**Hand-over note: folding camera quadcopter for beginners**

I visited the importer who supplies a large toy-shop chain. They want a small quadcopter with a camera, for first-time pilots, that folds up to go in a bag. They expect to take 100,000 a year. The chain reopens the price every autumn, so the aircraft with one battery has to leave us at USD 15, with 3% to come off next year.

What they need:
- Use indoors and in dry, calm gardens.
- 0.6 N of lift from each rotor at full throttle. Hover on 16 W at 3.7 V, for 0.11 h (6.6 minutes) per battery.
- No more than 150 g ready to fly.
- Ready to fly, it fits within 360 x 360 x 55 mm. Folded, with its propellers still on, it fits a tray of 200 x 200 x 55 mm; other loose pieces may come off first.
- It opens by hand and stays open in flight.
- A wall met from any horizontal direction must not be touched first by a turning blade.
- It survives a 1 m fall on to a hard floor.
- 720p pictures go to a phone. The view is set by hand, anywhere from straight ahead to straight down.
- The battery changes by hand. It charges off the aircraft on the importer's existing USB lead, which ends in two blades 4 mm apart.
- The owner can change a broken propeller with one small tool from the box.

On our side: we are a plastics moulder with hand assembly. Our moulds take two side slides at most. The line has presses and screwdrivers, and nobody there can set or adjust a mechanism.

**Design reasoning**

**What hovering asks for**

I design for 134 g, which is 1.31 N, or 0.33 N per rotor. Full lift is 4 x 0.6 = 2.4 N, 1.8 times the weight. At the 150 g limit it is still 1.6 times.

Hovering for 0.11 h at 16 W takes 1.76 Wh. One 3.7 V, 500 mAh cell holds 1.85 Wh and would have to be emptied. I leave a fifth of the charge in the cell, so it must hold 1.76 / 0.8 = 2.2 Wh: I choose 600 mAh, or 2.22 Wh, in a pouch 50 mm long. Ideal hover power falls as propeller diameter grows, so I want the largest propellers that will still pack.

**Large propellers, small tray**

| Option | At the brief's limits | Verdict |
|---|---|---|
| Fixed arms | With a rotor near each corner and the blades turned diagonally, the tray must hold 1.71 propeller diameters, so each stays under 117 mm. Against 148 mm, hover power is 1.26 times: 20 W, 5.3 minutes | Too short a flight |
| All arms fold 120° | The two rotor axes on a side end 22.5 mm apart in line, so 148 mm propellers at one height collide | Cannot pack |
| Front arms fold 90° back, rear arms 120° forward | Axes end 21.6 mm apart across the body, so the blades lie side by side along it | Chosen |

The rotors stand at x ±81.5 and y ±83 mm. Each arm folds about a vertical axis 45 mm inboard of its rotor. Folded, with the guards off and the rear arms in first, the aircraft measures about 172 x 180 x 49 mm.

**Turning a 148 mm propeller cheaply**

| Drive | For | Against |
|---|---|---|
| Brushed motor, direct, 75 mm propeller | No gears | About twice the ideal hover power |
| Brushless motor, direct | No gears or brushes | Four three-phase controllers, at a USD 15 price |
| Brushed coreless motor, geared | One transistor per motor | Gears to mould; brushes wear |

The price settles it: a bought 8.5 x 20 mm coreless motor with 9 and 48 teeth of module 0.3. The ratio is 5.33 and the centres are 0.3 x 57 / 2 = 8.55 mm apart.

- **Full lift:** the rotor needs about 7.5 N·mm at 5,300 rpm. The motor then turns at 28,300 rpm, below its 32,000, but its peak is also 7.5 N·mm at the rotor. There is no torque in reserve.
- **Hover:** I allow 4.3 N·mm at 3,950 rpm, against 4.5 continuous. The four shafts then take 4 x 0.0043 x 414 = 7.1 W. The rest of the 16 W has to cover losses and electronics.

Nobody adjusts the mesh. The arm's lower half seats the motor, and four ribs in the upper half hold the top of its can against the push of the teeth.

**Where the lift goes**

The propeller sits on a 1.8 mm square of a steel shaft. Torsion there is 7.5 / (0.208 x 1.8³) = 6 MPa. An M1.6 nut tightens on the steel end of the square, so it does not crush the plastic hub. A screwed cap jams the nut.

The shaft runs with 0.03 mm clearance in two bronze bushes, 9.1 mm apart from face to like face. Its collar pushes the gear's hub up against the upper bush, which bears on 1.1 mm of the arm's roof.

**A hinge that clicks without springs to fit**

The arm's root is a drum on an 8 mm post. A keyed disc holds it down, and an O-ring between them, squeezed from 1.5 to 1.1 mm, takes out the play. A finger moulded into the disc clicks 0.6 mm deep into notches for open and folded. A steel spring and ball would add two parts per arm. Turned over, the same disc serves the other hand, so one mould makes all four.

I estimate 130 N·mm to leave the open click, against a rotor torque of 7.5 N·mm. Lift puts 0.6 x 45 = 27 N·mm of bending on the hinge. One screw through each post ties the lower shell to the part above, so the hinge is held at both ends.

**Guards: how far round**

A full ring of 80 mm radius would run through the body, whose centre line is only 81.5 mm from the rotor axis. On two spokes about 60° apart, a hoop of about 110° would also cover straight ahead and astern, but its free ends would reach some 35 mm past the spokes. There, 1 N bends a 4.4 x 1.4 mm band of PP up or down by 35³ / (3 x 1,300 x 1.0) = 11 mm. A hoop of about 60° that ends on those spokes would lead the blades by only 82 x cos(53° - 30°) - 74 = 1.5 mm straight ahead and astern, which tilt would use up. The arm points 53° off straight ahead, so I set the two thin spokes wider, and the hoop between them keeps its full radius, width and height to 40° either side of the arm: its outer edge leads the blades by 82 x cos(53° - 40°) - 74 = 6 mm. It plugs into the arm and comes off for packing. The blades turn 12 mm higher and lean out in tilted flight, so the controller holds the tilt to 15°, which takes 12 x tan 15° = 3 mm of that; the lead left has to be tested.

**Nose and tail**

The camera turns on two trunnions between the shells. O-rings squeezed 20% hold its angle, and its housing stops at straight down and straight ahead.

The battery slides in at the tail on to two blades at the charger's 4 mm pitch. A tongue of the lower shell catches it.

**Materials and processes at 100,000 a year**

| Pieces | Material | Process and what it asks |
|---|---|---|
| Shells, cover, button, arm halves, camera and battery halves | ABS | Injection moulded; main walls 0.9 to 1.2 mm, draft, parting at the seams |
| Propellers, guards | PP | Injection moulded; bend in a knock |
| Main gear, pivot disc | Acetal | Injection moulded; low friction, springy |
| Pinion | PA6 | Injection moulded; closed end stops on the motor shaft |
| Light lens | PC | Injection moulded, clear |
| Cap | ABS | Moulded, tapped, chromed |
| Rotor shaft | Cold-heading steel C10C | Headed, rolled, journals ground, nickel plated |
| Bushes | Sintered bronze | Pressed, sintered, bore sized, oiled |
| Flight and light boards | FR4 | Etched, components placed |
| Wire clamp; barometer frame and pad | Rubber; foam | Die cut |

Bought: motors, cell, camera, video and optical-flow modules, switch, plugs, O-rings, nuts, screws and the 3.2 mm socket key for the box.

**Wires through a folding joint**

Two motor wires and two light wires run along each arm, through the drum and into the shoulder, to one four-pole plug. The disc's rim is cut back to leave them a 1.6 mm gap. A blocked motor would draw 3.7 / 0.7 = 5.3 A, so the controller holds each one to the plug's 2 A.

**Assembly and service**

1. Press in bushes, pinions and gears. Load each arm's lower half, lay its wires and close it with three screws.
2. Set the arms on their posts, then add O-rings and discs.
3. Fit the camera, the modules and the flight board, and plug in the front arms.
4. Add the upper shell. Plug in the rear arms through its opening, then add button and cover.
5. Drive twelve screws from below. Fit propellers, nuts, caps, battery and guards.

A rear arm can be changed with the cover off. A front arm also needs the upper shell off.

**Check against the brief**

- **Lift, 0.6 N per rotor:** to be tested; the motor has no peak torque in reserve. At 2 A its 0.7 ohm winding leaves (3.7 - 1.4) x 2 = 4.6 W for the rotor's 4.2 W, before losses in gears and cell. If that falls short, it takes a more efficient motor, or a stronger one with plugs rated above 2 A.
- **Hover on 16 W at 3.7 V:** to be tested, and at risk. I estimate 1.2 A in each motor. At full duty the four would take 4 x 1.2 x 3.7 = 17.8 W; throttled back to hover they draw less from the cell, but how much less is not yet measured, and 16 W must also carry the grams that stronger front mountings add.
- **0.11 h per battery:** to be tested. 0.8 x 2.22 / 16 = 0.111 h with a fifth of the charge left, where 500 mAh would give 0.093 h. The time holds only if hovering stays within 16 W at the final mass. The larger cell adds about 2 g and some cost.
- **150 g:** to be weighed. I reckon about 134 g, before stronger front mountings. The motors set a lower limit: 4.3 N·mm at 3,950 rpm lifts 2.4 x (3,950 / 5,300)² = 1.33 N, or 136 g, so their continuous 4.5 N·mm lifts 136 x 4.5 / 4.3 = 142 g. That leaves the mountings about 8 g.
- **Open size:** met, about 327 x 327 x 49 mm over the hoops, which reach past the blades however these are turned.
- **Folded size:** met, about 172 x 180 x 49 mm.
- **Opens by hand, stays open:** to be tested; the click force is an estimate.
- **Blades shielded all round:** to be tested. In level flight the hoops lead by 8 mm at the sides and on the diagonals, and by 6 mm straight ahead and astern. At 15° of tilt 6 - 3 = 3 mm is left there, and a knock must not bend that away; how stiff the spokes must be is still to be worked out.
- **1 m fall:** missed, and the weakest point. I estimate that the ABS first yields at 12 N on a front rotor. Stopping 1.31 J at 12 N takes 110 mm, so a fall squarely on one rotor may bend the arm's mounting. The front shoulders and hinge posts must be made stronger, by an amount still to be worked out for the final mass and proved in drops; that adds grams.
- **Camera:** met for the 90° of travel. A 720p Wi-Fi module sends the pictures; its link to a phone and the holding friction are to be tested.
- **Battery change and charger lead:** met for the 4 mm pitch only. The importer has yet to confirm the lead's blade size, polarity and charging voltage. The catch bends about 1 mm at each change; its pull and life are to be worked out and tested.
- **Propeller change:** met; the cap unscrews by hand, and a 3.2 mm socket key from the box turns the nut.
- **Dry, calm use:** dry air needs no seals, and the vented motor housings have none; steady flight in a calm garden is to be tested.
- **Two slides, no adjustment:** met. The arm's lower half needs the most slides: one for the guard's sleeves, one for the motor's vents. The gear centres are moulded in.
- **Presses and screwdrivers:** missed. The battery case is drawn for ultrasonic welding; it must be redrawn for screws or a press fit, or be bought in welded. Boards and leads must come in ready soldered.
- **USD 15, then 3% less:** not costed. The brushed geared drive, the moulded click and the shared disc serve it, but all pieces and labour must be priced against USD 15, then 14.55, before release.

**Front arms that may bend**

The model that follows still has the weak front shoulders and hinge posts. They hold up its release.

design.py (build123d, millimetres) builds the pieces and their assembly, and ends with product, the parts list, where each made piece names the folder of its shop programs. Part 1 of 2:

FILE: design.py
import functools
import math
from bisect import bisect
from itertools import accumulate

from build123d import *


# ---- Layout: nose toward -y, feet on z = 0. An arm's own frame has its origin under the rotor and x outward along the arm.
ROTOR_X, ROTOR_Y = 81.5, 83
SWEEP = 37  # arm to the cross axis
SEAM = 22.5  # the shells, the arm halves and the camera's axis meet at this height
PIVOT = -45  # fold axis along the arm
WALL, ARM_WALL, CAMERA_WALL, PACK_WALL = 1.1, 1.0, 1.2, 0.9
DRAFT = 0.75  # bosses and core pins
END_DRAFT = 1.5  # nose and shoulder ends
BLADE_ANGLES = [48, -30.5, -48, 57]
# The four arms: front right, front left, rear right, rear left. Hand 1 has its stop tab and light on +y of its frame.
SIGNS = [(1, -1), (-1, -1), (1, 1), (-1, 1)]
HANDS = [sx * sy for sx, sy in SIGNS]
HEADINGS = [sy * (SWEEP if sx > 0 else 180 - SWEEP) for sx, sy in SIGNS]
CORNERS = [Location((sx * ROTOR_X, sy * ROTOR_Y, 0), heading) for (sx, sy), heading in zip(SIGNS, HEADINGS)]
FRONT, REAR, ALL = (0, 1), (2, 3), (0, 1, 2, 3)
FOLDS = {FRONT: 90, REAR: 120}  # the front pods stop 22 further out, so that all four propellers stow side by side along the body

# ---- Hull: control net of the right half, from nose to tail. Each row runs from the centre line to the rim.
HULL_PLAN = [
    [(0, -73), (4, -73), (9, -73), (13.5, -73), (15, -73)],
    [(0, -66), (4.5, -66), (10, -66), (15.5, -66), (17.5, -66)],
    [(0, -54), (5, -54), (11, -54), (17.5, -54), (21, -54)],
    [(0, -35), (5, -35), (12, -35), (18.5, -35), (22.5, -35)],
    [(0, -15), (5, -15), (12, -15), (19, -15), (23, -15)],
    [(0, 2), (6, 2), (13, 2), (20.5, 2), (24.5, 2)],
    [(0, 15), (7, 15), (16, 16), (26, 19), (30, 18)],
    [(0, 26), (9, 26), (21, 28), (38, 36), (41, 34.5)],
    [(0, 35), (11, 35), (28, 39), (49.5, 47), (51.5, 45.5)],
    [(0, 41), (13, 41.5), (34, 48), (62.5, 59.5), (64.5, 58)],
    [(0, 46), (14, 47), (35, 55), (62, 68), (68, 70)],
    [(0, 51), (15, 51.5), (33, 60), (57, 73.5), (61, 76)],
    [(0, 53.5), (15, 54), (32, 61.5), (56, 74.5), (59.5, 77)]]
HULL_TOP = [
    (32, 32, 31.5, 30, 26.5), (34.5, 34.5, 33.5, 31.5, 27), (38, 37.5, 36.5, 33, 27.5), (40, 40, 38.5, 35, 28), (41.5, 41.5, 40, 36, 28.5),
    (41.5, 41.5, 40.5, 36.5, 29), (41, 41, 40, 36, 29), (40.5, 40, 38.5, 33.5, 28.5), (39, 38.5, 35.5, 31.5, 28), (37.5, 37, 33.5, 28.5, 26.5),
    (36.5, 35.5, 32, 28.5, 26.5), (34, 33.5, 31, 28, 26), (28, 28, 27.5, 26.5, 25)]
HULL_BELLY = [
    (19, 19, 19, 19.5, 21), (15, 15, 15, 16, 19), (11.5, 11.5, 11.5, 13, 18), (10.5, 10.5, 10.5, 12, 17.5), (10.5, 10.5, 10.5, 11.5, 17),
    (10.5, 10.5, 10.5, 11.5, 17), (10.5, 10.5, 10.5, 13, 18), (10.5, 10, 10.5, 16, 19), (10.5, 10, 13, 16, 18.5), (10.5, 10, 16, 16.5, 19),
    (10.5, 10, 16.5, 17, 19.5), (10.5, 10, 16.5, 17, 19.5), (16, 16, 19, 19.5, 20)]
NOSE, NOSE_FACE, CHIN_LEAN, SHOULDER_END = -68.5, -71, 21, -37
NOSE_FLAT, NOSE_SWEEP = 12, 22  # the nose rim is foremost at the seam, where the moulds part
# The cover's edge lies in a 90 degree vee: rows of (y, height of the vee's keel), down to a level floor
COVER_KEEL = [(NOSE + 0.1, 29), (-61, 28.5), (-54, 22.5), (-45, 19.5), (-35, 17.5), (-15, 14), (0, 10.5), (12, 3.5), (22, -4), (33, -13.5), (43, -27)]
COVER_FLOOR, COVER_SKIRT = 26.5, 42  # behind this y the cover comes down to the seam
VENTS = [(22, 23.5, 52), (21.5, 27.8, 47), (21, 32, 43), (21, 36, 38), (21, 39.7, 30), (20.7, 43, 22)]  # middle and heading of each groove
VENT_GROOVE, VENT_SLIT, ENGRAVE = (16, 1.5), (8, 1), 0.3
GRILLE_AT, GRILLE_PITCH = (-62, 0.5), 3.15
GRILLE_ROWS = {-4: (-3, 0), -3: (-3, 1), -2: (-3, 2), -1: (-2, 3), 0: (-2, 3), 1: (-2, 2), 2: (-2, 2), 3: (-1, 1), 4: (-1, 1)}  # first and last dimple of each row
GRILLE_HOLES = {(-2, 0): 1.7, (-1, -1): 1.7, (-1, 0): 1.7, (-1, 1): 1.7, (0, 0): 1.8, (0, 1): 1.7, (1, 0): 1.7, (1, 1): 1.6, (2, 0): 1.3, (3, 0): 1.3}

# ---- Lofts: rows of (place along the axis, half width, bottom, top, fullness)
NOSE_RIM = (17.2, 15.8, 34.2, 3.3)
SHOULDER = [(-96, 19, 16.5, 30.5, 3.5), (-86, 16.8, 16, 32.8, 3.5), (-75, 14.8, 16.2, 32.6, 4), (-65, 13.3, 16.5, 32.1, 4.5), (-55, 12, 16.7, 31.6, 5), (-45, 10.9, 16.7, 30.7, 5.5), (-35, 10, 16.7, 29.6, 5.5)]
SHOULDER_SHIFT, SHOULDER_BLEND = 0.4, 2
POD_R, POD_TOP, POD_BOTTOM, POD_FULL = 11, 28.2, 17.5, 2.6
ARM_ROOT, ARM_HALF, ARM_TAPER = -43, 8.5, 0.08
ARM = [(x, ARM_HALF - ARM_TAPER * (x - ARM_ROOT), 18.5, 26.9, full) for x, full in ((ARM_ROOT, 4), (-34, 3.8), (-25, 3.5), (-17, 3.2))] + [(-12, 7, 18.3, 27.2, 2.9), (-8, 8.5, 18, 27.6, 2.7)]
# Foot: rows of (height, radius round the motor, centre and radius of its outer side)
FOOT = [(0, 5.4, -7.3, 5.3), (5, 5.7, -5.9, 5.4), (10, 6, -3.9, 5.9), (15, 6.2, -1.6, 7), (21, 6.35, 0, 8.4)]
FOOT_SLIT = (1.1, 10)
FOOT_VENT_Y, FOOT_VENT_Z = (1, 3.5), (15.3, 16.4)
POD_HOLES, POD_SLIT, POD_BOSS = [(-11.9, 4.7), (-8.5, 5.4), (-5.3, 6.6)], (-11, 6.5, 1), 29.2
# Blade: rows of (radius, leading edge across and high, trailing edge across and high, camber, thickness)
BLADE = [(4, 2.6, 41.5, -2.6, 38.9, 0.2, 1.8), (8, 4.8, 41.7, -5, 38, 0.4, 1.5), (14, 6.7, 42, -8.2, 36.5, 0.9, 1.2), (20, 8.1, 42.3, -11.7, 35.1, 1.4, 1.1), (26, 8.3, 42.3, -13.2, 34.5, 1.7, 1),
         (34, 8, 42.3, -11.5, 35.8, 1.5, 1), (46, 7.4, 42.4, -9.2, 37.7, 1.2, 0.9), (58, 6.7, 42.4, -6.9, 39.4, 0.9, 0.9), (68, 6.1, 42.4, -5, 40.7, 0.6, 0.8), (72, 5.7, 42.4, -4.2, 41.1, 0.5, 0.8), (74, 4.1, 42.3, -2.7, 41.5, 0.3, 0.8)]
HUB_R, HUB_Z, STEM_R, STEM_Z, HUB_RIBS = 5.1, (37.5, 43), 2.7, 30, 16
CAP_R, CAP_BASE, CAP_TOP = 4.5, HUB_Z[1] + 0.2, 49
CAP_RELIEF_R, CAP_RELIEF = 4.1, 0.4  # the skirt is hollowed inside its lip, to clear the stub of the propeller's gate
NUT_WELL_R, NUT_Z, NUT_H, CAP_THREAD, CAP_PILOT = 3.1, 39.5, 1.3, 4.5, (1.25, 5.5)
# Guard: rows of (x, y, z) on its middle line from the collar to the crown, with width, fall to the outside, and thickness
GUARD = [(9.35, 7.05, 20.7, 1.5, 0, 2.4), (22.7, 22, 22.8, 1.5, 0, 2.6), (36, 36.9, 25.6, 1.5, 0, 2.6), (44, 45.8, 27.4, 1.5, 0, 2.6), (49.2, 51.6, 28.7, 2, 0.6, 2.4), (53.1, 54, 29.7, 2.8, 1.4, 2), (57.6, 53.9, 30.5, 3.7, 2.2, 1.6),
         (61.3, 51.4, 31, 4.4, 2.7, 1.4), (64.7, 47, 31, 4.4, 2.7, 1.4), (71.9, 35.1, 31, 4.4, 2.7, 1.4), (77.6, 19.4, 31, 4.4, 2.7, 1.4), (80, 0, 31, 4.4, 2.7, 1.4)]  # full section to 40 degrees either side of the arm, to lead the blades ahead and astern
COLLAR_R, COLLAR_Z, COLLAR_SPAN = (POD_R, 12.3), (19, 22), 42
# The guard's fork plugs into two sleeves of the pod, whose floors and roofs take its leverage. Each tongue springs, and its barb catches behind its sleeve
TONGUE_X, TONGUE_Y, TONGUE_Z, TONGUE_TAPER = (1.2, 9), (3.5, 5.4), (19.2, 21.5), 0.5
SLEEVE_X, SLEEVE_R, SLEEVE_WALL, SLEEVE_PLAY = 3.2, 10.7, 0.9, 0.02
BARB, BARB_LEAD, BARB_HOLD = 0.5, 20, 40  # height, and the slopes going in and coming out
BARB_PRELOAD = 0.25  # the barbs sit this far up their slopes, and so draw the collar against the pod
BRACKET_ROOT, BRACKET_END, BRACKET_DEPTH, PRONG_TIP = (11.2, 3.4, 20.6), (29.6, 4.2, 23.6), (2.6, 1.3), 17

# ---- Rotor drive
MODULE, PINION_TEETH, GEAR_TEETH, SHIFT, BACKLASH = 0.3, 9, 48, 0.35, 0.07
MOTOR_AT = -MODULE * (PINION_TEETH + GEAR_TEETH) / 2
MOTOR_D, MOTOR_L, MOTOR_Z, MOTOR_SEAT, MOTOR_SHAFT_D = 8.5, 20, 2.4, 2.8, 1.0  # 8520 coreless motor
PINION_Z, PINION_END, GEAR_Z = (22.7, 26), 0.8, (23, 25.1)  # the pinion's closed end stops on the motor's shaft
GATE_R, GATE_ANGLES = 4.8, (30, 150, 270)  # pads on the gear's web take its gates, clear of the thrust face
BUSH_ID, BUSH_OD, BUSH_L, BUSH_Z, BUSH_LEAD, BUSH_LAND = 2.5, 5, 2.5, (16.5, 25.6), 0.2, 0.15
SHAFT_D, SHAFT_Z, GEAR_SEAT_D, SHAFT_COLLAR = 2.47, (16, 44.6), 2.55, (4.2, 0.8)
SQUARE, SQUARE_Z, RELIEF_D, THREAD_D, THREAD_PITCH = 1.8, (35.5, NUT_Z), 1.2, 1.6, 0.35  # the ISO 4032 M1.6 nut tightens on the steel square, not on the hub
END_FLOAT, SLIP = 0.2, 0.1
SHAFT_COLLAR_Z = BUSH_Z[0] + BUSH_L + END_FLOAT
GEAR_HUB_Z = (SHAFT_COLLAR_Z + SHAFT_COLLAR[1], BUSH_Z[1] - END_FLOAT)
STEADY_ANGLES, STEADY_GRIP = (107, 148), 0.02  # ribs of the lid bear on the top of the motor's can, against the push of the teeth
KNURL_FIT, CRUSH = 0.01, 0.09  # interference on a knurl's core, and on ribs or flats that give

# ---- Arm fold
SLOT_Z, SLOT_L, TAB_Z, TAB_END = (18.2, 27.2), {FRONT: 12, REAR: 22}, (20.5, 25.3), -37.3
TAB_RELIEF = 0.4  # the tab's upper half stands clear, so that only the lower shell's block takes the open stop
SLOT_LANDS, PAD_END = {FRONT: (7.6, 8.8, -48.5), REAR: (7.2, 10.1, -53)}, -54.6  # the slot's floor ends in a land, not a feather edge
DRUM_R, DRUM_Z, WELL_R = 8.4, (18.9, 26), 6.9
POST_D, JOURNAL_R, JOURNAL_TOP, RUN, PIVOT_CORD = 8, 5.3, 21.5, 0.12, 1.5  # O-ring 8 x 1.5 on the post, squeezed 27%
# One screw through each post draws the two shells together and clamps the disc between them
DISC_Z, DISC_T, DISC_R, DISC_HUB_R, DISC_BORE, DISC_TURN = 22.6, 2.6, 6.7, 5.3, 4, -40
POST_KEY, POST_RECESS = (2, 7.2, 2), 5.4  # the key clocks the disc; the screw's recess cores out the post
# The disc's finger: angles of its tooth, of its root and of the end of the rim, and its thickness at tip and root
TOOTH_AT, FINGER_ROOT, RIM_END, FINGER_T, FINGER_SLIT = 140, 218, 252, (1, 1.7), 0.9
TOOTH_R, TOOTH_LAND = 7.5, 0.5
NOTCH_HOLD, NOTCH_PASS, NOTCH_RAMP = 80, 40, 13  # slopes that the tooth climbs: out of the open notch, folding on, and unfolding
CLAMP_X, CLAMP, CLAMP_WAIST = -33.3, (3.2, 5.2, 3), 3.5  # a self-adhesive rubber pad on the base presses the wires against the lid
ARM_SCREWS, ARM_SCREW_Z, ARM_SPIGOT = [(CLAMP_X, 3.5), (CLAMP_X, -3.5), (-18.5, 0)], 19.8, 1.7
LENS_AT, LENS_L, LENS_H = -29.5, 13.5, 1.2
TENON_L, TENON_Y, TENON_DEPTH = 2.4, (-2.45, -1.25), 1.4  # it stands the lens in the base until the lid is on
LIGHT_AT, LIGHT_BOARD, LIGHT_PADS = (-25.9, 0, 20.3), (9, 6, 0.8), [(-2, 1.7), (-2, -1.7)]

# ---- Fastening: thread-forming screws as (diameter, pilot hole, head's recess)
SMALL, LARGE = (1.4, 1.1, 3.0), (1.7, 1.35, 3.5)
SPIGOT = 0.8  # an upper boss enters the lower one by this much
BODY_SCREW_Z, SHOULDER_SCREW, COVER_SCREWS = 20.5, (-60.5, 6.5), [(6.5, -54.5), (22.5, 21)]

# ---- Camera, button and battery
CAMERA_Y, CAMERA_HALF, CAMERA_FACE_HALF, CAMERA_TILT = -66, 9.4, 8.6, 90
CAMERA_FRONT, CAMERA_BACK, CAMERA_UP, CAMERA_DOWN = 7, 6.5, 6.3, 8.7  # from its axis
TRUNNION_D, SADDLE_X, CAMERA_PEGS = 5, (10.2, 11.5), [(-6, 1.8), (6, 1.8)]  # O-rings 5 x 1 on the trunnions, squeezed 20%
SENSOR, LENS_BARREL, SENSOR_Z = (8, 8, 4), (6, 3.5), -4.8
BUTTON_Y, BUTTON, BUTTON_TOP, BUTTON_FLANGE, BUTTON_TRAVEL = 3.5, (18, 8.5), 42.9, 38.5, 0.25
BUTTON_PLAY = 0.4  # free lift, so that the cover never holds the switch down
PACK_HALF, PACK_Y, PACK_Z, PACK_SEAM = 13.9, 5, (12.8, 23.8), 19
TAIL_HALF, TAIL_Y, TAIL_TOP = 15.5, (47, 70.5), 28.8
CELL, CELL_AT = (25, 50, 8), (0, 38, PACK_Z[0] + PACK_WALL + 0.05)  # 802550 pouch
SOCKET, SOCKET_Z, BLADE_PITCH = (9, 5.5, 4.5), 15.5, 4
PACK_PLAY, GRIP_YS = 0.15, (57, 60, 63, 66)
PACK_GATE_X = 5.2  # the gates of both halves lie on the free part of the nose, between the plug and the tunnel's stop
# The catch is a tongue of the sill. It is rooted toward the plug, so that pulling the pack draws it out of the way
CATCH_Y, CATCH_ROOT, CATCH_HALF, CATCH_RIDGE, CATCH_DEPTH, CATCH_HOLD, CATCH_LEAD = 46.6, 36.5, 6, 3.5, 1.1, 55, 20
BRIDGE_Y, SILL_END, TIE_Y = 29, 49.3, -52.1

# ---- Electrics
BOARD, BOARD_Z, BOARD_SCREWS = (39, 50, 1.0), 26, [(sx * 16.2, sy * 11.5) for sx, sy in SIGNS]
BOARD_TOP, BOARD_HOLE = BOARD_Z + BOARD[2], 1.6
ARM_PLUG, ARM_PLUG_AT = (9.9, 9.6, 4.8), [(sx * 13.5, sy * 21.5) for sx, sy in SIGNS]  # JST PH
DATA_PLUG, DATA_PLUG_AT = (6, 6.2, 2.9), [(4, -23), (-4, -23)]  # JST SH
PH_PITCH, PH_PINS = 2, {"light plus": 1, "motor plus": 2, "motor minus": 3, "light minus": 4}
POWER_PINS_Y, HOOD_END = -4.2, 12  # the battery plug hangs under the board, and its foot roofs the pack's nose
SWITCH, SWITCH_H = (6, 6, 3.5), 5
BARO_AT, FOAM_AT = (1.7, 14), (0, 14)
FOAM, FOAM_WINDOW = (12.4, 9.6, 2), (7.4, 3.4)  # two layers keep the rotors' draught off the barometer
VIDEO, VIDEO_AT, VIDEO_SCREWS = (22, 20, 0.8), (0, -40.5, 17.5), [(9, 8), (-9, -8)]
FLOW, FLOW_AT, FLOW_SCREWS = (18, 11, 0.8), (0, -16, 16.4), [(7, 0), (-7, 0)]
UP = (Align.CENTER, Align.CENTER, Align.MIN)


# ---------------------------------------------------------------- sculpted bodies
def smooth(points):
    """The cubic spline that these control points pull on."""
    spans = len(points) - 3
    return Edge.make_bspline(points, [0] * 3 + [k / spans for k in range(spans + 1)] + [1] * 3, 3)


def inward(net, side):
    """For each control point, the way in that gives one unit of wall."""
    def way(i, j):
        cells = [(net[a + 1][b + 1] - net[a][b]).cross(net[a][b + 1] - net[a + 1][b]).normalized() * side for a in (i - 1, i) for b in (j - 1, j) if 0 <= a < len(net) - 1 and 0 <= b < len(net[0]) - 1]
        normal = sum(cells, Vector()).normalized()
        return normal * (len(cells) / sum(normal.dot(c) for c in cells))
    return [[way(i, j) for j in range(len(net[0]))] for i in range(len(net))]


def leaning(x, side, at=Location(), lean=END_DRAFT):
    """An end face at x that leans back from the seam."""
    return Plane(at * Pos(x, 0, SEAM) * Rot(0, 90 - side * lean, 0))


def cheeks(side, wall=0.0):
    """The planes that sweep the corners of the nose back."""
    return [leaning(-wall, side, Location((sx * NOSE_FLAT, NOSE_FACE, 0), sx * NOSE_SWEEP - 90), END_DRAFT if side > 0 else CHIN_LEAN) for sx in (1, -1)]


@functools.cache
def hull(side, wall=0.0):
    """Fuselage and rear shoulders in one loft, above (1) or below (-1) the seam. With a wall: the room inside, which runs past the seam."""
    lean = 0.25
    half = [[Vector(x, y, z) for (x, y), z in zip(plan, heights)] + [Vector(*plan[-1], SEAM)] for plan, heights in zip(HULL_PLAN, HULL_TOP if side > 0 else HULL_BELLY)]
    half.append([Vector(p.X, p.Y, SEAM) for p in half[-1]])
    for row in half[:-1]:
        row[-2] -= Vector(lean, 0, 0)
    half[-2] = [p - Vector(0, 0.6, 0) for p in half[-2]]
    net = [[Vector(-p.X, p.Y, p.Z) for p in row[:0:-1]] + row for row in half]
    if wall:
        net = [[Vector(p.X + w.X * wall, p.Y + w.Y * wall if i else p.Y, SEAM - side if p.Z == SEAM else p.Z + w.Z * wall) for p, w in zip(row, ways)] for i, (row, ways) in enumerate(zip(net, inward(net, side)))]
    rails, count = [smooth(column).geom_adaptor() for column in zip(*net)], 6 * (len(net) - 3)
    skin = Shell.make_loft([Wire([smooth([Vector(rail.Value(k / count)) for rail in rails])]) for k in range(count + 1)]).face()
    nose, *rim = sorted(skin.edges(), key=lambda e: e.bounding_box().max.Y)
    sill = Edge.make_line(nose @ 0, nose @ 1)
    whole = Solid(Shell([skin, Face(Wire([nose, sill])), Face(Wire([*rim, sill]))])).fix()
    front = leaning(-NOSE_FACE - 0.2 - wall, side, Location((0, 0, 0), -90), END_DRAFT if side > 0 else CHIN_LEAN) if wall else Plane.XZ.offset(-NOSE)
    for plane in (front, *(cheeks(side, wall) if wall else ()), *(leaning(SHOULDER_END - wall, side, CORNERS[k]) for k in REAR)):
        whole = whole.split(plane, Keep.BOTTOM)
    return whole


def arch(x, half, high, full, mid, lean):
    """Half a section across x, closed along the seam at height mid. full: 2 an ellipse, 6 nearly square."""
    turns = [k * math.pi / 400 for k in range(401)]
    rise = [abs(math.sin(t)) ** (2 / full) if 0 < k < 400 else 0 for k, t in enumerate(turns)]
    fine = [Vector(x, (half - lean * r) * math.copysign(abs(math.cos(t)) ** (2 / full), math.cos(t)), mid + high * r) for t, r in zip(turns, rise)]
    run, count = [0, *accumulate((b - a).length for a, b in zip(fine, fine[1:]))], 18
    spots = [(bisect(run, s := run[-1] * k / count) - 1, s) for k in range(1, count)]
    points = [fine[0], *(fine[i] + (fine[i + 1] - fine[i]) * ((s - run[i]) / (run[i + 1] - run[i])) for i, s in spots), fine[-1]]
    ways = [Vector(0, -lean, way * high).normalized() * (run[-1] / count) for way in (1, -1)]
    return Wire([Edge.make_spline(points, ways, parameters=list(range(count + 1)), scale=False), Edge.make_line(fine[-1], fine[0])])


def even(rows, count, sizes=4):
    """Rows at even steps, on curves that pass through the given ones and never overshoot them."""
    steps = [math.hypot(b[0] - a[0], max(abs(v - u) for u, v in zip(a[1:sizes], b[1:sizes]))) for a, b in zip(rows, rows[1:])]
    rates = [[(v - u) / h for u, v in zip(a, b)] for a, b, h in zip(rows, rows[1:], steps)]
    slopes = [rates[0], *([2 * p * q / (p + q) if p * q > 0 else 0 for p, q in zip(a, b)] for a, b in zip(rates, rates[1:])), rates[-1]]
    out = []
    for i in range(count):
        s, k = i * sum(steps) / (count - 1), 0
        while k < len(steps) - 1 and s > steps[k]:
            s, k = s - steps[k], k + 1
        t, h = s / steps[k], steps[k]
        out.append([(1 + 2 * t) * (1 - t) ** 2 * a + t * (1 - t) ** 2 * h * p + t * t * (3 - 2 * t) * b + t * t * (t - 1) * h * q for a, b, p, q in zip(rows[k], rows[k + 1], slopes[k], slopes[k + 1])])
    return out


def thinned(rows, wall):
    return [(x, half - wall, bottom + wall, top - wall, full) for x, half, bottom, top, full in rows]


def edged(row, radius):
    """Rows that round the edge of a loft that ends in this row."""
    x, *sizes = row
    return [thinned([(x - radius * (1 - math.sin(math.radians(a))), *sizes)], radius * (1 - math.cos(math.radians(a))))[0] for a in (0, 25, 50, 75)]


def half_loft(rows, side, room=False, mid=SEAM, count=20):
    """What lies above (1) or below (-1) the seam of the body through these rows. A room runs past the seam."""
    base, sections = mid - side * room, []
    for x, half, bottom, top, full in even(rows, count):
        high = (top if side > 0 else bottom) - base
        sections.append(arch(x, half, high, full, base, min(abs(high) * math.tan(math.radians(2.5)), half / 4)))
    return Solid.make_loft(sections)


@functools.cache
def shoulder(side, wall=0.0):
    """A front shoulder in its arm's frame, ending inside the fuselage."""
    whole = half_loft(thinned(SHOULDER, wall), side, bool(wall), count=12).moved(Pos(0, SHOULDER_SHIFT, 0))
    buried = Plane(CORNERS[2].inverse() * Plane.YZ.offset(8 - wall).location)
    return whole.split(leaning(SHOULDER_END - wall, side), Keep.BOTTOM).split(buried, Keep.TOP)


@functools.cache
def nose_rim(side):
    """The bead that frames the camera."""
    rows = [(-NOSE, *NOSE_RIM), *edged((-NOSE_FACE + 0.3, *NOSE_RIM), 1.7)]
    rim = half_loft(rows, side, count=8).split(leaning(-NOSE_FACE, side), Keep.BOTTOM)
    if side < 0:  # the chin recedes below a narrow land
        rim = rim.split(leaning(0.25 - NOSE_FACE, side, lean=CHIN_LEAN), Keep.BOTTOM)
    rim = rim.rotate(Axis.Z, -90)
    for plane in cheeks(side):
        rim = rim.split(plane, Keep.BOTTOM)
    return rim


@functools.cache
def body_skin(side):
    """The outside of the body: the front shoulders blend into the hull, and all four have rounded ends."""
    with BuildPart() as part:
        add([hull(side), *spread([shoulder(side)], FRONT)])
        off_seam = lambda e: abs(e.center().Z - SEAM) > 1 and e.center().Y > NOSE + 1
        fillet(part.edges().filter_by(lambda e: off_seam(e) and abs(e.center().X) < 30), SHOULDER_BLEND)
        fillet(part.edges().filter_by(lambda e: off_seam(e) and abs(e.center().X) > 40), 1)
        add(nose_rim(side))
    return part.part


@functools.cache
def body_room(side, wall=WALL):
    return hull(side, wall).fuse(*spread([shoulder(side, wall)], FRONT))


@functools.cache
def cover_zone():
    """All that belongs to the top cover."""
    keel = Edge.make_spline([(0, y, z) for y, z in COVER_KEEL])
    section = Face(Wire([keel, *Wire.make_polygon([keel @ 1, (0, COVER_KEEL[-1][0], 50), (0, COVER_KEEL[0][0], 50), keel @ 0], close=False).edges()]))
    vee = Solid.extrude(section, (80, 0, 80)) + Solid.extrude(section, (-80, 0, 80))
    return (vee & slab((-75, 75), (-75, 75), (COVER_FLOOR, 48))) + slab((-75, 75), (COVER_SKIRT, 85), (SEAM - 2, 48))


@functools.cache
def arm_skin(side, wall=0.0):
    """The arm and its round pod in one loft."""
    r, pod = POD_R - wall, []
    for angle in (-20, 0, 15, 30, 45, 58, 70, 82):
        s = math.sin(math.radians(angle))
        crown = (1 - abs(s) ** POD_FULL) ** (1 / POD_FULL)
        pod.append((r * s, r * math.cos(math.radians(angle)), SEAM - (SEAM - POD_BOTTOM - wall) * crown, SEAM + (POD_TOP - wall - SEAM) * crown, POD_FULL))
    return half_loft(thinned(ARM, wall) + pod, side, bool(wall), count=34)


@functools.cache
def foot(wall=0.0):
    """The cup that holds the motor and flares into the pod."""
    sections, count = [], 28
    for z, r, at, out in even([(wall, *FOOT[0][1:]), *FOOT[1:-1], (FOOT[-1][0] + wall / 2, *FOOT[-1][1:])], 8):
        r, out = r - wall, out - 1.12 * wall
        side = math.acos((r - out) / (at - MOTOR_AT))
        a, b = (Vector(x + q * math.cos(side), q * math.sin(side), z) for x, q in ((MOTOR_AT, r), (at, out)))
        c, d, heel = Vector(b.X, -b.Y, z), Vector(a.X, -a.Y, z), Vector(MOTOR_AT - r, 0, z)
        egg = Wire([Edge.make_tangent_arc(heel, (0, 1, 0), a), Edge.make_line(a, b), Edge.make_three_point_arc(b, (at + out, 0, z), c), Edge.make_line(c, d), Edge.make_tangent_arc(d, d - c, heel)])
        sections.append(Wire([Edge.make_spline([egg @ (k / count) for k in range(count)], periodic=True, parameters=list(range(count + 1)))]))
    return Solid.make_loft(sections)


def camber_line(row, t):
    """The point of a blade's section at the share t of its chord."""
    r, lead, lead_z, trail, trail_z, camber, _ = row
    return Vector(r, lead + (trail - lead) * t, lead_z + (trail_z - lead_z) * t + 4 * camber * t * (1 - t))


def blade_rows():
    rows = even(BLADE[:-2], 18, 5)
    return rows + [[(a + b) / 2 for a, b in zip(BLADE[-3], BLADE[-2])], *BLADE[-2:]]


@functools.cache
def blade():
    sections = []
    for row in blade_rows():
        shares = (0, 0.1, 0.3, 0.55, 0.8, 1)
        rise = [Vector(0, 0, row[6] / 2 * k) for k in (0.7, 1, 1.15, 1.1, 0.95, 0.75)]
        back, face = ([camber_line(row, t) + way * up for t, up in zip(shares, rise)] for way in (1, -1))
        sections.append(Wire([Edge.make_spline(back, parameters=shares), Edge.make_line(back[-1], face[-1]), Edge.make_spline(face, parameters=shares), Edge.make_line(face[0], back[0])]))
    return Solid.make_loft(sections)


def guard_path():
    """Stations along the guard's hoop: (point, way to the outside, width, fall, thickness)."""
    rows = GUARD + [(x, -y, *rest) for x, y, *rest in GUARD[-2::-1]]
    run = [0, *accumulate(math.dist(a[:2], b[:2]) for a, b in zip(rows, rows[1:]))]
    path = Edge.make_spline([r[:3] for r in rows], parameters=run).geom_adaptor()
    for s, _, *sizes in even([(s, 0, *r[3:]) for s, r in zip(run, rows)], 67, 2):
        ahead = path.DN(s, 1)
        yield Vector(path.Value(s)), Vector(-ahead.Y(), ahead.X(), 0).normalized(), *sizes


def hoop():
    lean = math.tan(math.radians(END_DRAFT))
    return Solid.make_loft([Wire.make_polygon([p + out * (a * (width - b * thick * lean) / 2) + Vector(0, 0, (b * thick - a * fall) / 2) for a, b in ((-1, 1), (1, 1), (1, -1), (-1, -1))]) for p, out, width, fall, thick in guard_path()])


# ---------------------------------------------------------------- plain features
def polar(r, angle, z=0):
    return Vector(r * math.cos(math.radians(angle)), r * math.sin(math.radians(angle)), z)


def slab(xs, ys, zs):
    return Solid.make_box(*(abs(b - a) for a, b in (xs, ys, zs)), Plane((min(xs), min(ys), min(zs))))


def slope(degrees):
    return math.tan(math.radians(degrees))


def rod(d, z0, z1, at=(0, 0)):
    return Solid.make_cylinder(d / 2, abs(z1 - z0), Plane((*at[:2], min(z0, z1))))


def peg(d, tip, root, at=(0, 0), draft=DRAFT):
    """A round boss or core pin, d across at the height tip, that thickens toward its root."""
    length = abs(tip - root)
    return Solid.make_cone(d / 2 + length * math.tan(math.radians(draft)), d / 2, length, Plane((*at[:2], root), z_dir=(0, 0, tip - root)))


def rib(xs, ys, tip, root, draft=0.6):
    """A rib that spans xs and ys at the height tip, and thickens toward its root."""
    (x0, x1), (y0, y1), grow = sorted(xs), sorted(ys), abs(tip - root) * math.tan(math.radians(draft))
    return Solid.make_loft([Wire.make_polygon([(x0 - g, y0 - g, z), (x1 + g, y0 - g, z), (x1 + g, y1 + g, z), (x0 - g, y1 + g, z)]) for g, z in ((grow, root), (0, tip))], ruled=True)


def sector(rs, zs, start, end):
    """A piece of a ring about z, between two angles."""
    face = Face(Wire.make_polygon([polar(r, start, z) for r, z in ((rs[0], zs[0]), (rs[1], zs[0]), (rs[1], zs[1]), (rs[0], zs[1]))]))
    return Solid.revolve(face, end - start, Axis.Z)


def prism(sides, flats, z0, z1):
    """A regular prism about z, with a flat toward +x."""
    with BuildPart() as part:
        with BuildSketch(Plane.XY.offset(z0)):
            RegularPolygon(flats / 2, sides, major_radius=False, rotation=180 / sides)
        extrude(amount=z1 - z0)
    return part.part


def tub(half, ys, rim, end, corner, edge):
    """A drafted block with round corners, from its rim to a face with a rounded edge."""
    with BuildPart() as part:
        with BuildSketch(Plane((0, sum(ys) / 2, rim), x_dir=(1, 0, 0), z_dir=(0, 0, end - rim))):
            RectangleRounded(2 * half, ys[1] - ys[0], corner)
        extrude(amount=abs(end - rim), taper=1)
        fillet(part.edges().group_by(Axis.Z)[-1 if end > rim else 0], edge)
    return part.part


def teeth(count, shift, phase=0):
    """An involute wheel's outline, 20 degrees; the first tooth points to phase."""
    pitch = MODULE * count / 2
    base, tip, root = pitch * math.cos(math.radians(20)), pitch + MODULE * (0.92 + shift), pitch - MODULE * (1.25 - shift)
    unrolled = lambda r: math.tan(a := math.acos(base / r)) - a
    thick = MODULE * (math.pi / 2 + 2 * shift * math.tan(math.radians(20))) - BACKLASH / 2
    half = lambda r: math.degrees(thick / 2 / pitch + unrolled(pitch) - unrolled(max(r, base)))
    radii, edges = [root + (tip - root) * k / 4 for k in range(5)], []
    for k in range(count):
        middle, step = phase + 360 * k / count, 360 / count
        up, down = [polar(r, middle - half(r)) for r in radii], [polar(r, middle + half(r)) for r in radii[::-1]]
        edges += [Edge.make_spline(up), Edge.make_line(up[-1], down[0]), Edge.make_spline(down),
                  Edge.make_three_point_arc(down[-1], polar(root - MODULE / 10, middle + step / 2), polar(root, middle + step - half(root)))]
    return Face(Wire(edges))


def handed(shape, hand):
    return shape if hand > 0 else shape.mirror(Plane.XZ)


def spread(shapes, arms=ALL):
    """Features drawn in the frame of an arm of hand 1, put at each of these arms."""
    return [handed(shape, HANDS[k]).moved(CORNERS[k]) for k in arms for shape in shapes]


def on_arm(k, x, y=0, z=0):
    """A point of arm k's frame, in the product's."""
    return tuple((CORNERS[k] * Pos(x, y * HANDS[k], z)).position)


def both(points):
    return [(side * x, y) for x, y in points for side in (1, -1)]


# ---------------------------------------------------------------- body
COVER_BOSSES = both(COVER_SCREWS) + [on_arm(k, *SHOULDER_SCREW)[:2] for k in REAR]
SHELL_BOSSES = [on_arm(k, *SHOULDER_SCREW)[:2] for k in FRONT]
FLANKS = {arms: Location((PIVOT, 0, 0), -fold) * Location((0, -ARM_HALF + ARM_TAPER * (PIVOT - ARM_ROOT), 0), math.degrees(math.atan(ARM_TAPER))) for arms, fold in FOLDS.items()}  # of a folded arm
PIVOTS = [on_arm(k, PIVOT)[:2] for k in ALL]
LENS_PLACE = Location((LENS_AT, ARM_HALF - ARM_TAPER * (LENS_AT - ARM_ROOT), SEAM), -math.degrees(math.atan(ARM_TAPER)))


@functools.cache
def arm_way(arms):
    """What the front or rear shoulders give up to their arms: the mouth, the notch that is the open stop, and the slot whose round end is the folded stop."""
    radius = SEAM - SLOT_Z[0]
    with BuildPart() as slot:
        with BuildSketch(Plane.YZ):
            with Locations((0, SLOT_Z[0])):
                Rectangle(34, SLOT_Z[1] - SLOT_Z[0], align=Align.MIN)
        extrude(amount=SLOT_L[arms])
        fillet(slot.edges().filter_by(Axis.X).group_by(Axis.Y)[0], radius - 0.3)
    with BuildPart() as mouth:
        add(slab((PIVOT + 3, SHOULDER_END + 2), (-ARM_HALF, ARM_HALF + 0.1), SLOT_Z))
        fillet(mouth.edges().filter_by(Axis.X).group_by(Axis.Y)[-1], 3.2)
    notch = slab((ARM_ROOT, SHOULDER_END + 2), (ARM_HALF - 1, 13), (TAB_Z[0] - 0.2, TAB_Z[1] + 0.2))
    return spread([slot.part.moved(FLANKS[arms]), mouth.part, notch], arms)


@functools.cache
def battery_way():
    """The door in the tail that the battery passes."""
    with BuildPart() as part:
        with BuildSketch(Plane.XZ.offset(-TAIL_Y[0] + 1)) as door:
            wide = TAIL_HALF + 0.3
            Polygon((wide - 0.15, PACK_Z[0] - 0.25), (wide + 0.1, SEAM), (wide - 0.1, TAIL_TOP + 0.3), (0.1 - wide, TAIL_TOP + 0.3), (-wide - 0.1, SEAM), (0.15 - wide, PACK_Z[0] - 0.25), align=None)
            fillet(door.vertices().group_by(Axis.Y)[-1], 3.5)
            fillet(door.vertices().group_by(Axis.Y)[0], 2)
        extrude(amount=-14)
    return part.part


@functools.cache
def camera_way():
    """The window in the nose, whose brow stops the camera when it looks ahead, and the seats of the trunnions."""
    brow = SEAM + CAMERA_FRONT
    with BuildPart() as window:
        with BuildSketch(Plane.YZ):
            back = CAMERA_Y + CAMERA_BACK
            Polygon((NOSE_FACE - 2, 8), (back, 8), (back, brow + 1.3), (NOSE, brow + 1.3), (NOSE_FACE + 0.9, brow + 0.6), (NOSE_FACE + 0.2, brow), (NOSE_FACE - 2, brow), align=None)
        extrude(amount=CAMERA_HALF + 1, both=True)
        wide = CAMERA_HALF + 0.3
        with BuildSketch(Plane.XZ):
            Polygon((wide - 0.2, 8), (wide + 0.1, SEAM), (wide - 0.1, brow + 2), (0.1 - wide, brow + 2), (-wide - 0.1, SEAM), (0.2 - wide, 8), align=None)
        extrude(amount=80, mode=Mode.INTERSECT)
    seats = Solid.make_cylinder(TRUNNION_D / 2 + RUN, 2 * SADDLE_X[1] + 1, Plane.YZ.offset(-SADDLE_X[1] - 0.5)).moved(Pos(0, CAMERA_Y, SEAM))
    return window.part, seats


def saddles(root):
    return [rib((side * SADDLE_X[0], side * SADDLE_X[1]), (NOSE_FACE, CAMERA_Y + 4.5), SEAM - math.copysign(1.5, root - SEAM), root) for side in (1, -1)]


def hanging_boss(at):
    """A screw boss under the roof, with the spigot that locates it in the lower shell."""
    return peg(3.7, SEAM - SPIGOT, 42, at) - peg(LARGE[1] - 0.1, SEAM + 6, SEAM - SPIGOT, at)


def pivot_bosses(arms):
    """The upper half of each hinge: a boss that reaches through the disc into the post, with wings that keep the disc down and ribs that spread its load into the roof."""
    roof, disc, clear = 34, DISC_Z + DISC_T, SLOT_Z[1] + SLIP
    with BuildPart() as boss:
        add([hanging_boss((0, 0)), rib((-2.9, 2.9), (-0.45, 0.45), disc, roof), rib((-0.45, 0.45), (-2.9, 2.9), disc, roof)])
        add([rib((-6, 9), (-0.45, 0.45), clear, roof), rib((-0.45, 0.45), (0, 13), clear, roof)])
        add(peg(LARGE[1] - 0.1, SEAM + 6, SEAM - SPIGOT), mode=Mode.SUBTRACT)
    placed = boss.part.moved(Pos(PIVOT, 0, 0))
    return spread([placed & shoulder(1, WALL / 2)], arms) if arms == FRONT else [one & hull(1, WALL / 2) for one in spread([placed], arms)]


def make_top_cover():
    with BuildPart() as part:
        add(body_skin(1))
        add(body_room(1), mode=Mode.SUBTRACT)
        add(cover_zone(), mode=Mode.INTERSECT)
        with BuildPart(mode=Mode.PRIVATE) as inside:  # bosses and the button's guide
            with BuildSketch(Plane.XY.offset(BUTTON_FLANGE + BUTTON_PLAY)):
                with Locations((0, BUTTON_Y)):
                    SlotOverall(BUTTON[0] + 2.6, BUTTON[1] + 2.6, rotation=90)
            extrude(amount=4)
            add([hanging_boss(at) for at in COVER_BOSSES])
            add(hull(1, WALL / 2), mode=Mode.INTERSECT)
        add(inside.part)
        add([*arm_way(REAR), battery_way()], mode=Mode.SUBTRACT)
        add(pivot_bosses(REAR))
        with BuildSketch(Plane.XY.offset(BUTTON_FLANGE - 1)):
            with Locations((0, BUTTON_Y)):
                SlotOverall(BUTTON[0] + 0.4, BUTTON[1] + 0.4, rotation=90)
        extrude(amount=6, mode=Mode.SUBTRACT)
        # Six grooves fan out over each rear shoulder; every second one has a slit through it
        places = [[Location((side * x, y), 90 + side * (heading - 90)) for x, y, heading in VENTS] for side in (1, -1)]
        with BuildPart(mode=Mode.PRIVATE) as grooves:
            with BuildSketch(Plane.XY.offset(30)):
                with Locations(places[0] + places[1]):
                    SlotOverall(*VENT_GROOVE)
            extrude(amount=12)
            add(hull(1, ENGRAVE), mode=Mode.SUBTRACT)
        add(grooves.part, mode=Mode.SUBTRACT)
        with BuildSketch(Plane.XY.offset(30)):
            with Locations(places[0][1::2] + places[1][1::2]):
                SlotOverall(*VENT_SLIT)
        extrude(amount=12, mode=Mode.SUBTRACT)
    return part.part


def grille():
    """Holes and dimples in the top of a front shoulder."""
    at = lambda i, j: (GRILLE_AT[0] + i * GRILLE_PITCH, GRILLE_AT[1] + j * GRILLE_PITCH)
    dimples = [rod(1.1, 28, 35, at(i, j)) for i, (first, last) in GRILLE_ROWS.items() for j in range(first, last + 1) if (i, j) not in GRILLE_HOLES]
    return [rod(d, 29, 35, at(*spot)) for spot, d in GRILLE_HOLES.items()] + list((Compound(dimples) - shoulder(1, ENGRAVE)).solids())


def make_upper_shell():
    with BuildPart() as room:
        add(body_room(1))
        # Camera saddles, screw bosses, the bridge that roofs the battery and the tie between the shoulders
        add([*saddles(36), *(peg(3.7, SEAM - 2, 36, at) for at in SHELL_BOSSES)], mode=Mode.SUBTRACT)
        add(rib((-42, 42), (BRIDGE_Y - 0.6, BRIDGE_Y + 0.6), PACK_Z[1] + PACK_PLAY, 42), mode=Mode.SUBTRACT)
        add(rib((SHELL_BOSSES[1][0], SHELL_BOSSES[0][0]), (TIE_Y, TIE_Y + 1.2), SEAM + 0.3, 40), mode=Mode.SUBTRACT)
        add(rib((-10, 10), (TIE_Y + 0.6, TIE_Y + 2), SEAM + 0.3, 40), mode=Mode.SUBTRACT)  # thicker where the cover's opening leaves it low
    with BuildPart() as part:
        add(body_skin(1))
        add(room.part, mode=Mode.SUBTRACT)
        add(cover_zone(), mode=Mode.SUBTRACT)
        add([peg(3.7, SEAM - SPIGOT, SEAM, at) for at in SHELL_BOSSES])
        add([peg(LARGE[1] - 0.1, SEAM + 6, SEAM - SPIGOT, at) for at in SHELL_BOSSES], mode=Mode.SUBTRACT)
        add([*arm_way(FRONT), *arm_way(REAR), *camera_way()], mode=Mode.SUBTRACT)
        add(pivot_bosses(FRONT))
        add(spread(grille(), FRONT), mode=Mode.SUBTRACT)
    return part.part


def pivot_post():
    """The post that an arm turns on, with the key for its disc."""
    wide, long, high = POST_KEY
    with BuildPart() as part:
        add([peg(POST_D - 0.06, DISC_Z, 15, draft=0.5), rod(2 * JOURNAL_R, 15, DRUM_Z[0])])
        chamfer(part.edges().group_by(Axis.Z)[-1], 0.3)
        with Locations(Location((0, 0, DISC_Z), DISC_TURN)):
            Box(wide, long, high, align=UP)
        chamfer(part.edges().group_by(Axis.Z)[-1], 0.3)
        add(rod(DISC_BORE, SEAM, DISC_Z + high), mode=Mode.SUBTRACT)
    return part.part.moved(Pos(PIVOT, 0, 0))


def screw_well(screw, head, boss, at, spigot=SPIGOT):
    """From below: the recess for a screw's head, its clearance hole, and the socket for the upper boss."""
    return peg(screw[2], head, 8, at) + rod(screw[0] + 0.2, head, SEAM - spigot, at) + Solid.make_cone(boss / 2 + 0.05, boss / 2 + 0.2, spigot, Plane((*at, SEAM - spigot)))


def land(outer, inner, end):
    """What is trimmed off the edge of a slot's floor."""
    with BuildPart() as part:
        with BuildSketch(Plane.XY.offset(SEAM)):
            Polygon((SHOULDER_END + 1, -outer), (end, -inner), (end - 4, -inner - 4), (SHOULDER_END + 1, -inner - 4), align=None)
        extrude(amount=-8)
    return part.part


def make_lower_shell():
    floor = 9
    seats = [((x + at[0], y + at[1]), at[2]) for at, holes in ((VIDEO_AT, VIDEO_SCREWS), (FLOW_AT, FLOW_SCREWS), ((0, 0, BOARD_Z), BOARD_SCREWS)) for x, y in holes]
    with BuildPart() as inside:
        add([peg(6, SEAM, floor, at) for at in COVER_BOSSES + SHELL_BOSSES])
        # Each fold has a thick floor under its post, a block behind the open stop and a bulkhead behind the folded one
        add(spread([slab((PAD_END, SHOULDER_END + 1), (-15, 15), (floor, SLOT_Z[0])), rib((PIVOT - 5, ARM_ROOT + 0.5), (DRUM_R + 0.4, 15), SEAM, floor)]))
        add([wall for arms, flank in FLANKS.items() for wall in spread([rib((-14, 24), (-1.4, -0.1), SEAM, floor).moved(flank)], arms)])
        ys, inner, outer = (TIE_Y - 1.8, TIE_Y - 0.3), COVER_SCREWS[0][0], SHELL_BOSSES[0][0]
        add([rib((-inner, inner), ys, 16.5, floor), *(rib((side * inner, side * outer), ys, SEAM, floor) for side in (1, -1))])
        # Battery tunnel: side walls that flare at the door, rails, and the stops at its end
        guide, flare = PACK_HALF + PACK_PLAY, TAIL_Y[0] - 8
        for side in (1, -1):
            add(rib((side * guide, side * (guide + WALL)), (PACK_Y - 1, flare), PACK_SEAM + 0.5, floor))
            add(rib((0, side * WALL), (-0.3, 7.5), PACK_SEAM + 0.5, floor).moved(Location((side * (guide + 0.1), flare, 0), -side * 13)))
            add(rib((side * 8, side * (8 + WALL)), (PACK_Y - 1, TAIL_Y[0] + 1), PACK_Z[0] - 0.05, floor))
            add(rib((side * 7, side * (guide + WALL / 2)), (PACK_Y - 0.03 - WALL, PACK_Y - 0.03), PACK_SEAM, floor))
        add(rib((-6, 6), (CAMERA_Y + CAMERA_BACK - 0.1, CAMERA_Y + CAMERA_BACK + 1.1), SEAM - 5.6, floor))  # camera's stop
        add(saddles(floor))
    with BuildPart() as room:
        add(body_room(-1))
        add(inside.part, mode=Mode.SUBTRACT)
    with BuildPart() as part:
        add(body_skin(-1))
        add(room.part, mode=Mode.SUBTRACT)
        add([*arm_way(FRONT), *arm_way(REAR), battery_way(), *camera_way()], mode=Mode.SUBTRACT)
        add([cut for arms, widths in SLOT_LANDS.items() for cut in spread([land(*widths)], arms)], mode=Mode.SUBTRACT)
        add(slab((-PACK_HALF, PACK_HALF), (SILL_END, TAIL_Y[1]), (floor, PACK_Z[0])), mode=Mode.SUBTRACT)
        with BuildPart():
            add([*spread([pivot_post()]), *(peg(3.2, z, floor, at) for at, z in seats)])
            add(body_room(-1, WALL / 2) + slab((-70, 70), (-70, 70), (SEAM - 0.5, 30)), mode=Mode.INTERSECT)
        add([peg(SMALL[1] - 0.06, z - 4.7, z, at, 0.5) for at, z in seats], mode=Mode.SUBTRACT)
        add([screw_well(LARGE, BODY_SCREW_Z, 3.7, at) for at in COVER_BOSSES + SHELL_BOSSES], mode=Mode.SUBTRACT)
        add([screw_well((*LARGE[:2], POST_RECESS), BODY_SCREW_Z, 3.7, at) for at in PIVOTS], mode=Mode.SUBTRACT)
        add(rod(LENS_BARREL[0] + 0.6, floor, 12.5, FLOW_AT), mode=Mode.SUBTRACT)  # flow window
        with BuildSketch(Plane.XY.offset(floor)):  # two slits free the catch's tongue
            with Locations([(side * (CATCH_HALF + 0.5), CATCH_ROOT + 10) for side in (1, -1)]):
                SlotOverall(20, 1, rotation=90)
        extrude(amount=PACK_Z[0] - floor, mode=Mode.SUBTRACT)
        with BuildSketch(Plane.YZ):  # its ridge
            crest, root, end = PACK_Z[0] - SLIP, 11, SILL_END - 0.2
            Polygon((CATCH_Y, crest), (CATCH_Y - (crest - root) / slope(CATCH_HOLD), root), (end, root), (end, crest - (end - CATCH_Y - 0.4) * slope(CATCH_LEAD)), (CATCH_Y + 0.4, crest), align=None)
        extrude(amount=CATCH_RIDGE, both=True)
    return part.part


def make_button():
    stem_end = BOARD_TOP + SWITCH_H
    with BuildPart() as part:
        with BuildSketch(Plane.XY.offset(BUTTON_FLANGE)):
            SlotOverall(*BUTTON, rotation=90)
        extrude(amount=BUTTON_TOP - BUTTON_FLANGE, taper=1)
        fillet(part.edges().group_by(Axis.Z)[-1], 0.9)
        with BuildSketch(Plane.XY.offset(BUTTON_FLANGE)):  # flange, hollow and stem
            SlotOverall(BUTTON[0] + 2, BUTTON[1] + 2, rotation=90)
        extrude(amount=-WALL)
        with BuildSketch(Plane.XY.offset(BUTTON_FLANGE - WALL)):
            SlotOverall(BUTTON[0] - 2, BUTTON[1] - 2, rotation=90)
        extrude(amount=BUTTON_TOP - BUTTON_FLANGE - 0.2, taper=1, mode=Mode.SUBTRACT)
        add([rib((-1.6, 1.6), (-0.5, 0.5), stem_end, BUTTON_TOP - 1), rib((-0.5, 0.5), (-1.6, 1.6), stem_end, BUTTON_TOP - 1)])
        with BuildSketch(Plane.XY.offset(BUTTON_TOP)):  # finger dish
            SlotOverall(11, 2.8, rotation=90)
        extrude(amount=-0.2, mode=Mode.SUBTRACT)
    return part.part


# ---------------------------------------------------------------- arms
def drum(side):
    """The round root of an arm half, with its share of the stop tab."""
    end, tab, stop = (DRUM_Z[1], TAB_Z[1], ARM_ROOT + TAB_RELIEF) if side > 0 else (DRUM_Z[0], TAB_Z[0], ARM_ROOT)
    with BuildPart() as part:
        add(peg(2 * DRUM_R - 0.1, end, SEAM, (PIVOT, 0)))
        fillet(part.edges().group_by(Axis.Z)[-1 if side > 0 else 0], 0.5)
        with BuildSketch(Plane.XY.offset(SEAM)):
            Polygon((stop, 7.3), (TAB_END, 7.3), (TAB_END, 10.2), (stop, 10.8), align=None)
        extrude(amount=tab - SEAM)
    return part.part


def wire_notch():
    return rib((PIVOT + 5, PIVOT + DRUM_R + 0.6), (-2, 2), 25.5, SEAM - 0.5, 3)


def bush_seat(z0, z1):
    """Eight flats grip a bush; the wall bends between them, and isn't stretched."""
    return prism(8, BUSH_OD - CRUSH, z0, z1)


def lens_notch():
    return slab((-LENS_L / 2 - 0.05, LENS_L / 2 + 0.05), (-1.6, 1), (-0.5, LENS_H)).moved(LENS_PLACE)

def detent_notch(fold, climb):
    """The notch that the disc's tooth lies in at this fold: a flank of the slope climb, and a long ramp on the side that drives the tooth toward its finger's root."""
    deep, clear, half = TOOTH_R + 0.05, WELL_R - 0.15, TOOTH_LAND / 2 + 0.02
    heel, run = -math.degrees(half / deep), math.degrees((deep - clear) / slope(NOTCH_RAMP) / WELL_R)
    with BuildPart() as part:
        with BuildSketch(Plane.XY.offset(SEAM)):
            with BuildLine():
                ramp = ThreePointArc(polar(deep, heel), polar((deep + clear) / 2, heel - run / 2), polar(clear, heel - run))
                Polyline(ramp @ 1, (0, 0), (clear - 0.2, half + (deep - clear + 0.2) / slope(climb)), (deep, half), ramp @ 0)
            make_face()
        extrude(amount=DRUM_Z[1] - SEAM + 1)
    return part.part.moved(Location((PIVOT, 0, 0), TOOTH_AT + DISC_TURN + fold))


def about_motor(shape, angles):
    return [shape.moved(Location((MOTOR_AT, 0, 0), side * angle)) for angle in angles for side in (1, -1)]


@functools.cache
def arm_top():
    bush, roof = BUSH_Z[1], 30
    can = MOTOR_D / 2 - STEADY_GRIP
    with BuildPart(Plane.XY, mode=Mode.PRIVATE) as steady:  # a rib over the motor's rim keeps it down, and its nose holds the can
        with BuildSketch(Plane.XZ):
            lid = MOTOR_Z + MOTOR_L + 0.2
            Polygon((3.5, roof), (3.6, lid), (can, lid), (can, SEAM - 1.3), (can + 0.3, SEAM - 1.8), (can + 1.2, SEAM - 1.8), (can + 1.3, lid), (can + 1.4, roof), align=None)
        extrude(amount=1, both=True)
        add(rib((0, 8), (-0.45, 0.45), SEAM - 1.8, roof), mode=Mode.INTERSECT)
    steadies = about_motor(steady.part, STEADY_ANGLES)
    lips = (58, -102)
    with BuildPart() as room:
        add(arm_skin(1, ARM_WALL))
        add(steadies, mode=Mode.SUBTRACT)
        add([peg(3.1, SEAM - 2, roof, at) for at in ARM_SCREWS], mode=Mode.SUBTRACT)
        add([rod(BUSH_OD + 2.6, bush, roof), peg(1.6, SEAM - 2, roof, LIGHT_AT), slab((SHOULDER_END, CLAMP_X + 1.9), (-2.8, 2.8), (SEAM + CLAMP[2], roof))], mode=Mode.SUBTRACT)
        add([sector((8.6, 10.6), (SEAM - 2, roof), a, a + 44) for a in lips], mode=Mode.SUBTRACT)
        add([rib((x - 0.6, x + 0.6), (TENON_Y[0] - 1.1, TENON_Y[0] - SLIP), SEAM - 2, roof).moved(LENS_PLACE * Pos(0, 0, -SEAM)) for x in (0, 5)], mode=Mode.SUBTRACT)  # behind the lens
    with BuildPart() as part:
        add(arm_skin(1))
        add(room.part, mode=Mode.SUBTRACT)
        add([drum(1), peg(6.4, POD_BOSS, POD_TOP - 0.9, draft=12)])
        # Spigots and lips that locate it on the base, the post that keeps the light board down, and the noses of the motor's ribs
        add([one.split(Plane.XY.offset(SEAM), Keep.BOTTOM) for one in steadies])
        add([peg(3.1, SEAM - ARM_SPIGOT, SEAM, at) for at in ARM_SCREWS] + [peg(1.6, LIGHT_AT[2] + LIGHT_BOARD[2] + 0.15, SEAM, LIGHT_AT)])
        add([sector((8.6, 9.8), (SEAM - SPIGOT, SEAM), a, a + 44) for a in lips])
        add([peg(SMALL[1] - 0.06, ARM_SCREW_Z + 5.5, SEAM - ARM_SPIGOT, at, 0.5) for at in ARM_SCREWS], mode=Mode.SUBTRACT)
        add([bush_seat(bush, bush + BUSH_L), rod(BUSH_ID + 0.6, bush, roof), Solid.make_cone(BUSH_OD / 2 + 0.3, BUSH_OD / 2 - 0.1, 0.4, Plane.XY.offset(bush))], mode=Mode.SUBTRACT)
        # The well of the pivot disc, with detent notches for open, for a front arm folded and for a rear arm folded
        add([peg(2 * WELL_R - 0.1, roof, SEAM, (PIVOT, 0), 0.5), wire_notch(), lens_notch()], mode=Mode.SUBTRACT)
        add([detent_notch(0, NOTCH_HOLD), *(detent_notch(fold, NOTCH_PASS) for fold in FOLDS.values())], mode=Mode.SUBTRACT)
        with BuildSketch(Plane.XY.offset(24)):  # air holes over the motor
            with Locations([(x, side * y) for x, y in POD_HOLES for side in (1, -1)]):
                Circle(0.65)
            with Locations((POD_SLIT[0], 0)):
                SlotOverall(*POD_SLIT[1:])
        extrude(amount=6, mode=Mode.SUBTRACT)
        with BuildSketch(Plane.XY.offset(ARM[0][3] - ENGRAVE)):  # thumb mark at the shoulder
            with Locations((SHOULDER_END + 1.8, 0)):
                SlotOverall(3, 1.2, rotation=90)
        extrude(amount=1, mode=Mode.SUBTRACT)
    return part.part


def foot_slits():
    wide, high = FOOT_SLIT
    return [rib((3.9, 9), (-wide / 2, wide / 2), high, -1).moved(Location((MOTOR_AT, 0, 0), angle)) for angle in (58, 135, -135, -58)]


def foot_vents(reach=3):
    """Two windows at the top of the foot let the motor's warm air out."""
    inside = MOTOR_AT - 2.5
    return [rib([side * y for y in FOOT_VENT_Y], FOOT_VENT_Z, 0, -reach - 2.5).moved(Location(Plane((inside, 0, 0), (0, 1, 0), (1, 0, 0)))) for side in (1, -1)]


def fork(start, end, play=0.0, give=0.0):
    """The guard's two tongues and their web from x = start to end, tapering toward the tips. With play, and give on their inner sides: the way that they take in the pod."""
    def bar(ys, x):
        grow = play + (x - SLEEVE_X) * slope(TONGUE_TAPER)
        return rib((ys[0] - grow, ys[1] + grow), (TONGUE_Z[0] - grow, TONGUE_Z[1] + grow), x, end, TONGUE_TAPER).moved(Location(Plane.YZ))
    inner, outer = TONGUE_Y[0] - give, TONGUE_Y[1]
    return bar((-outer, outer), TONGUE_X[1] - give).fuse(bar((inner, outer), start), bar((-outer, -inner), start))


def guard_way(end=POD_R + 1):
    return fork(SLEEVE_X - 0.3, end, SLEEVE_PLAY, BARB + SLIP)
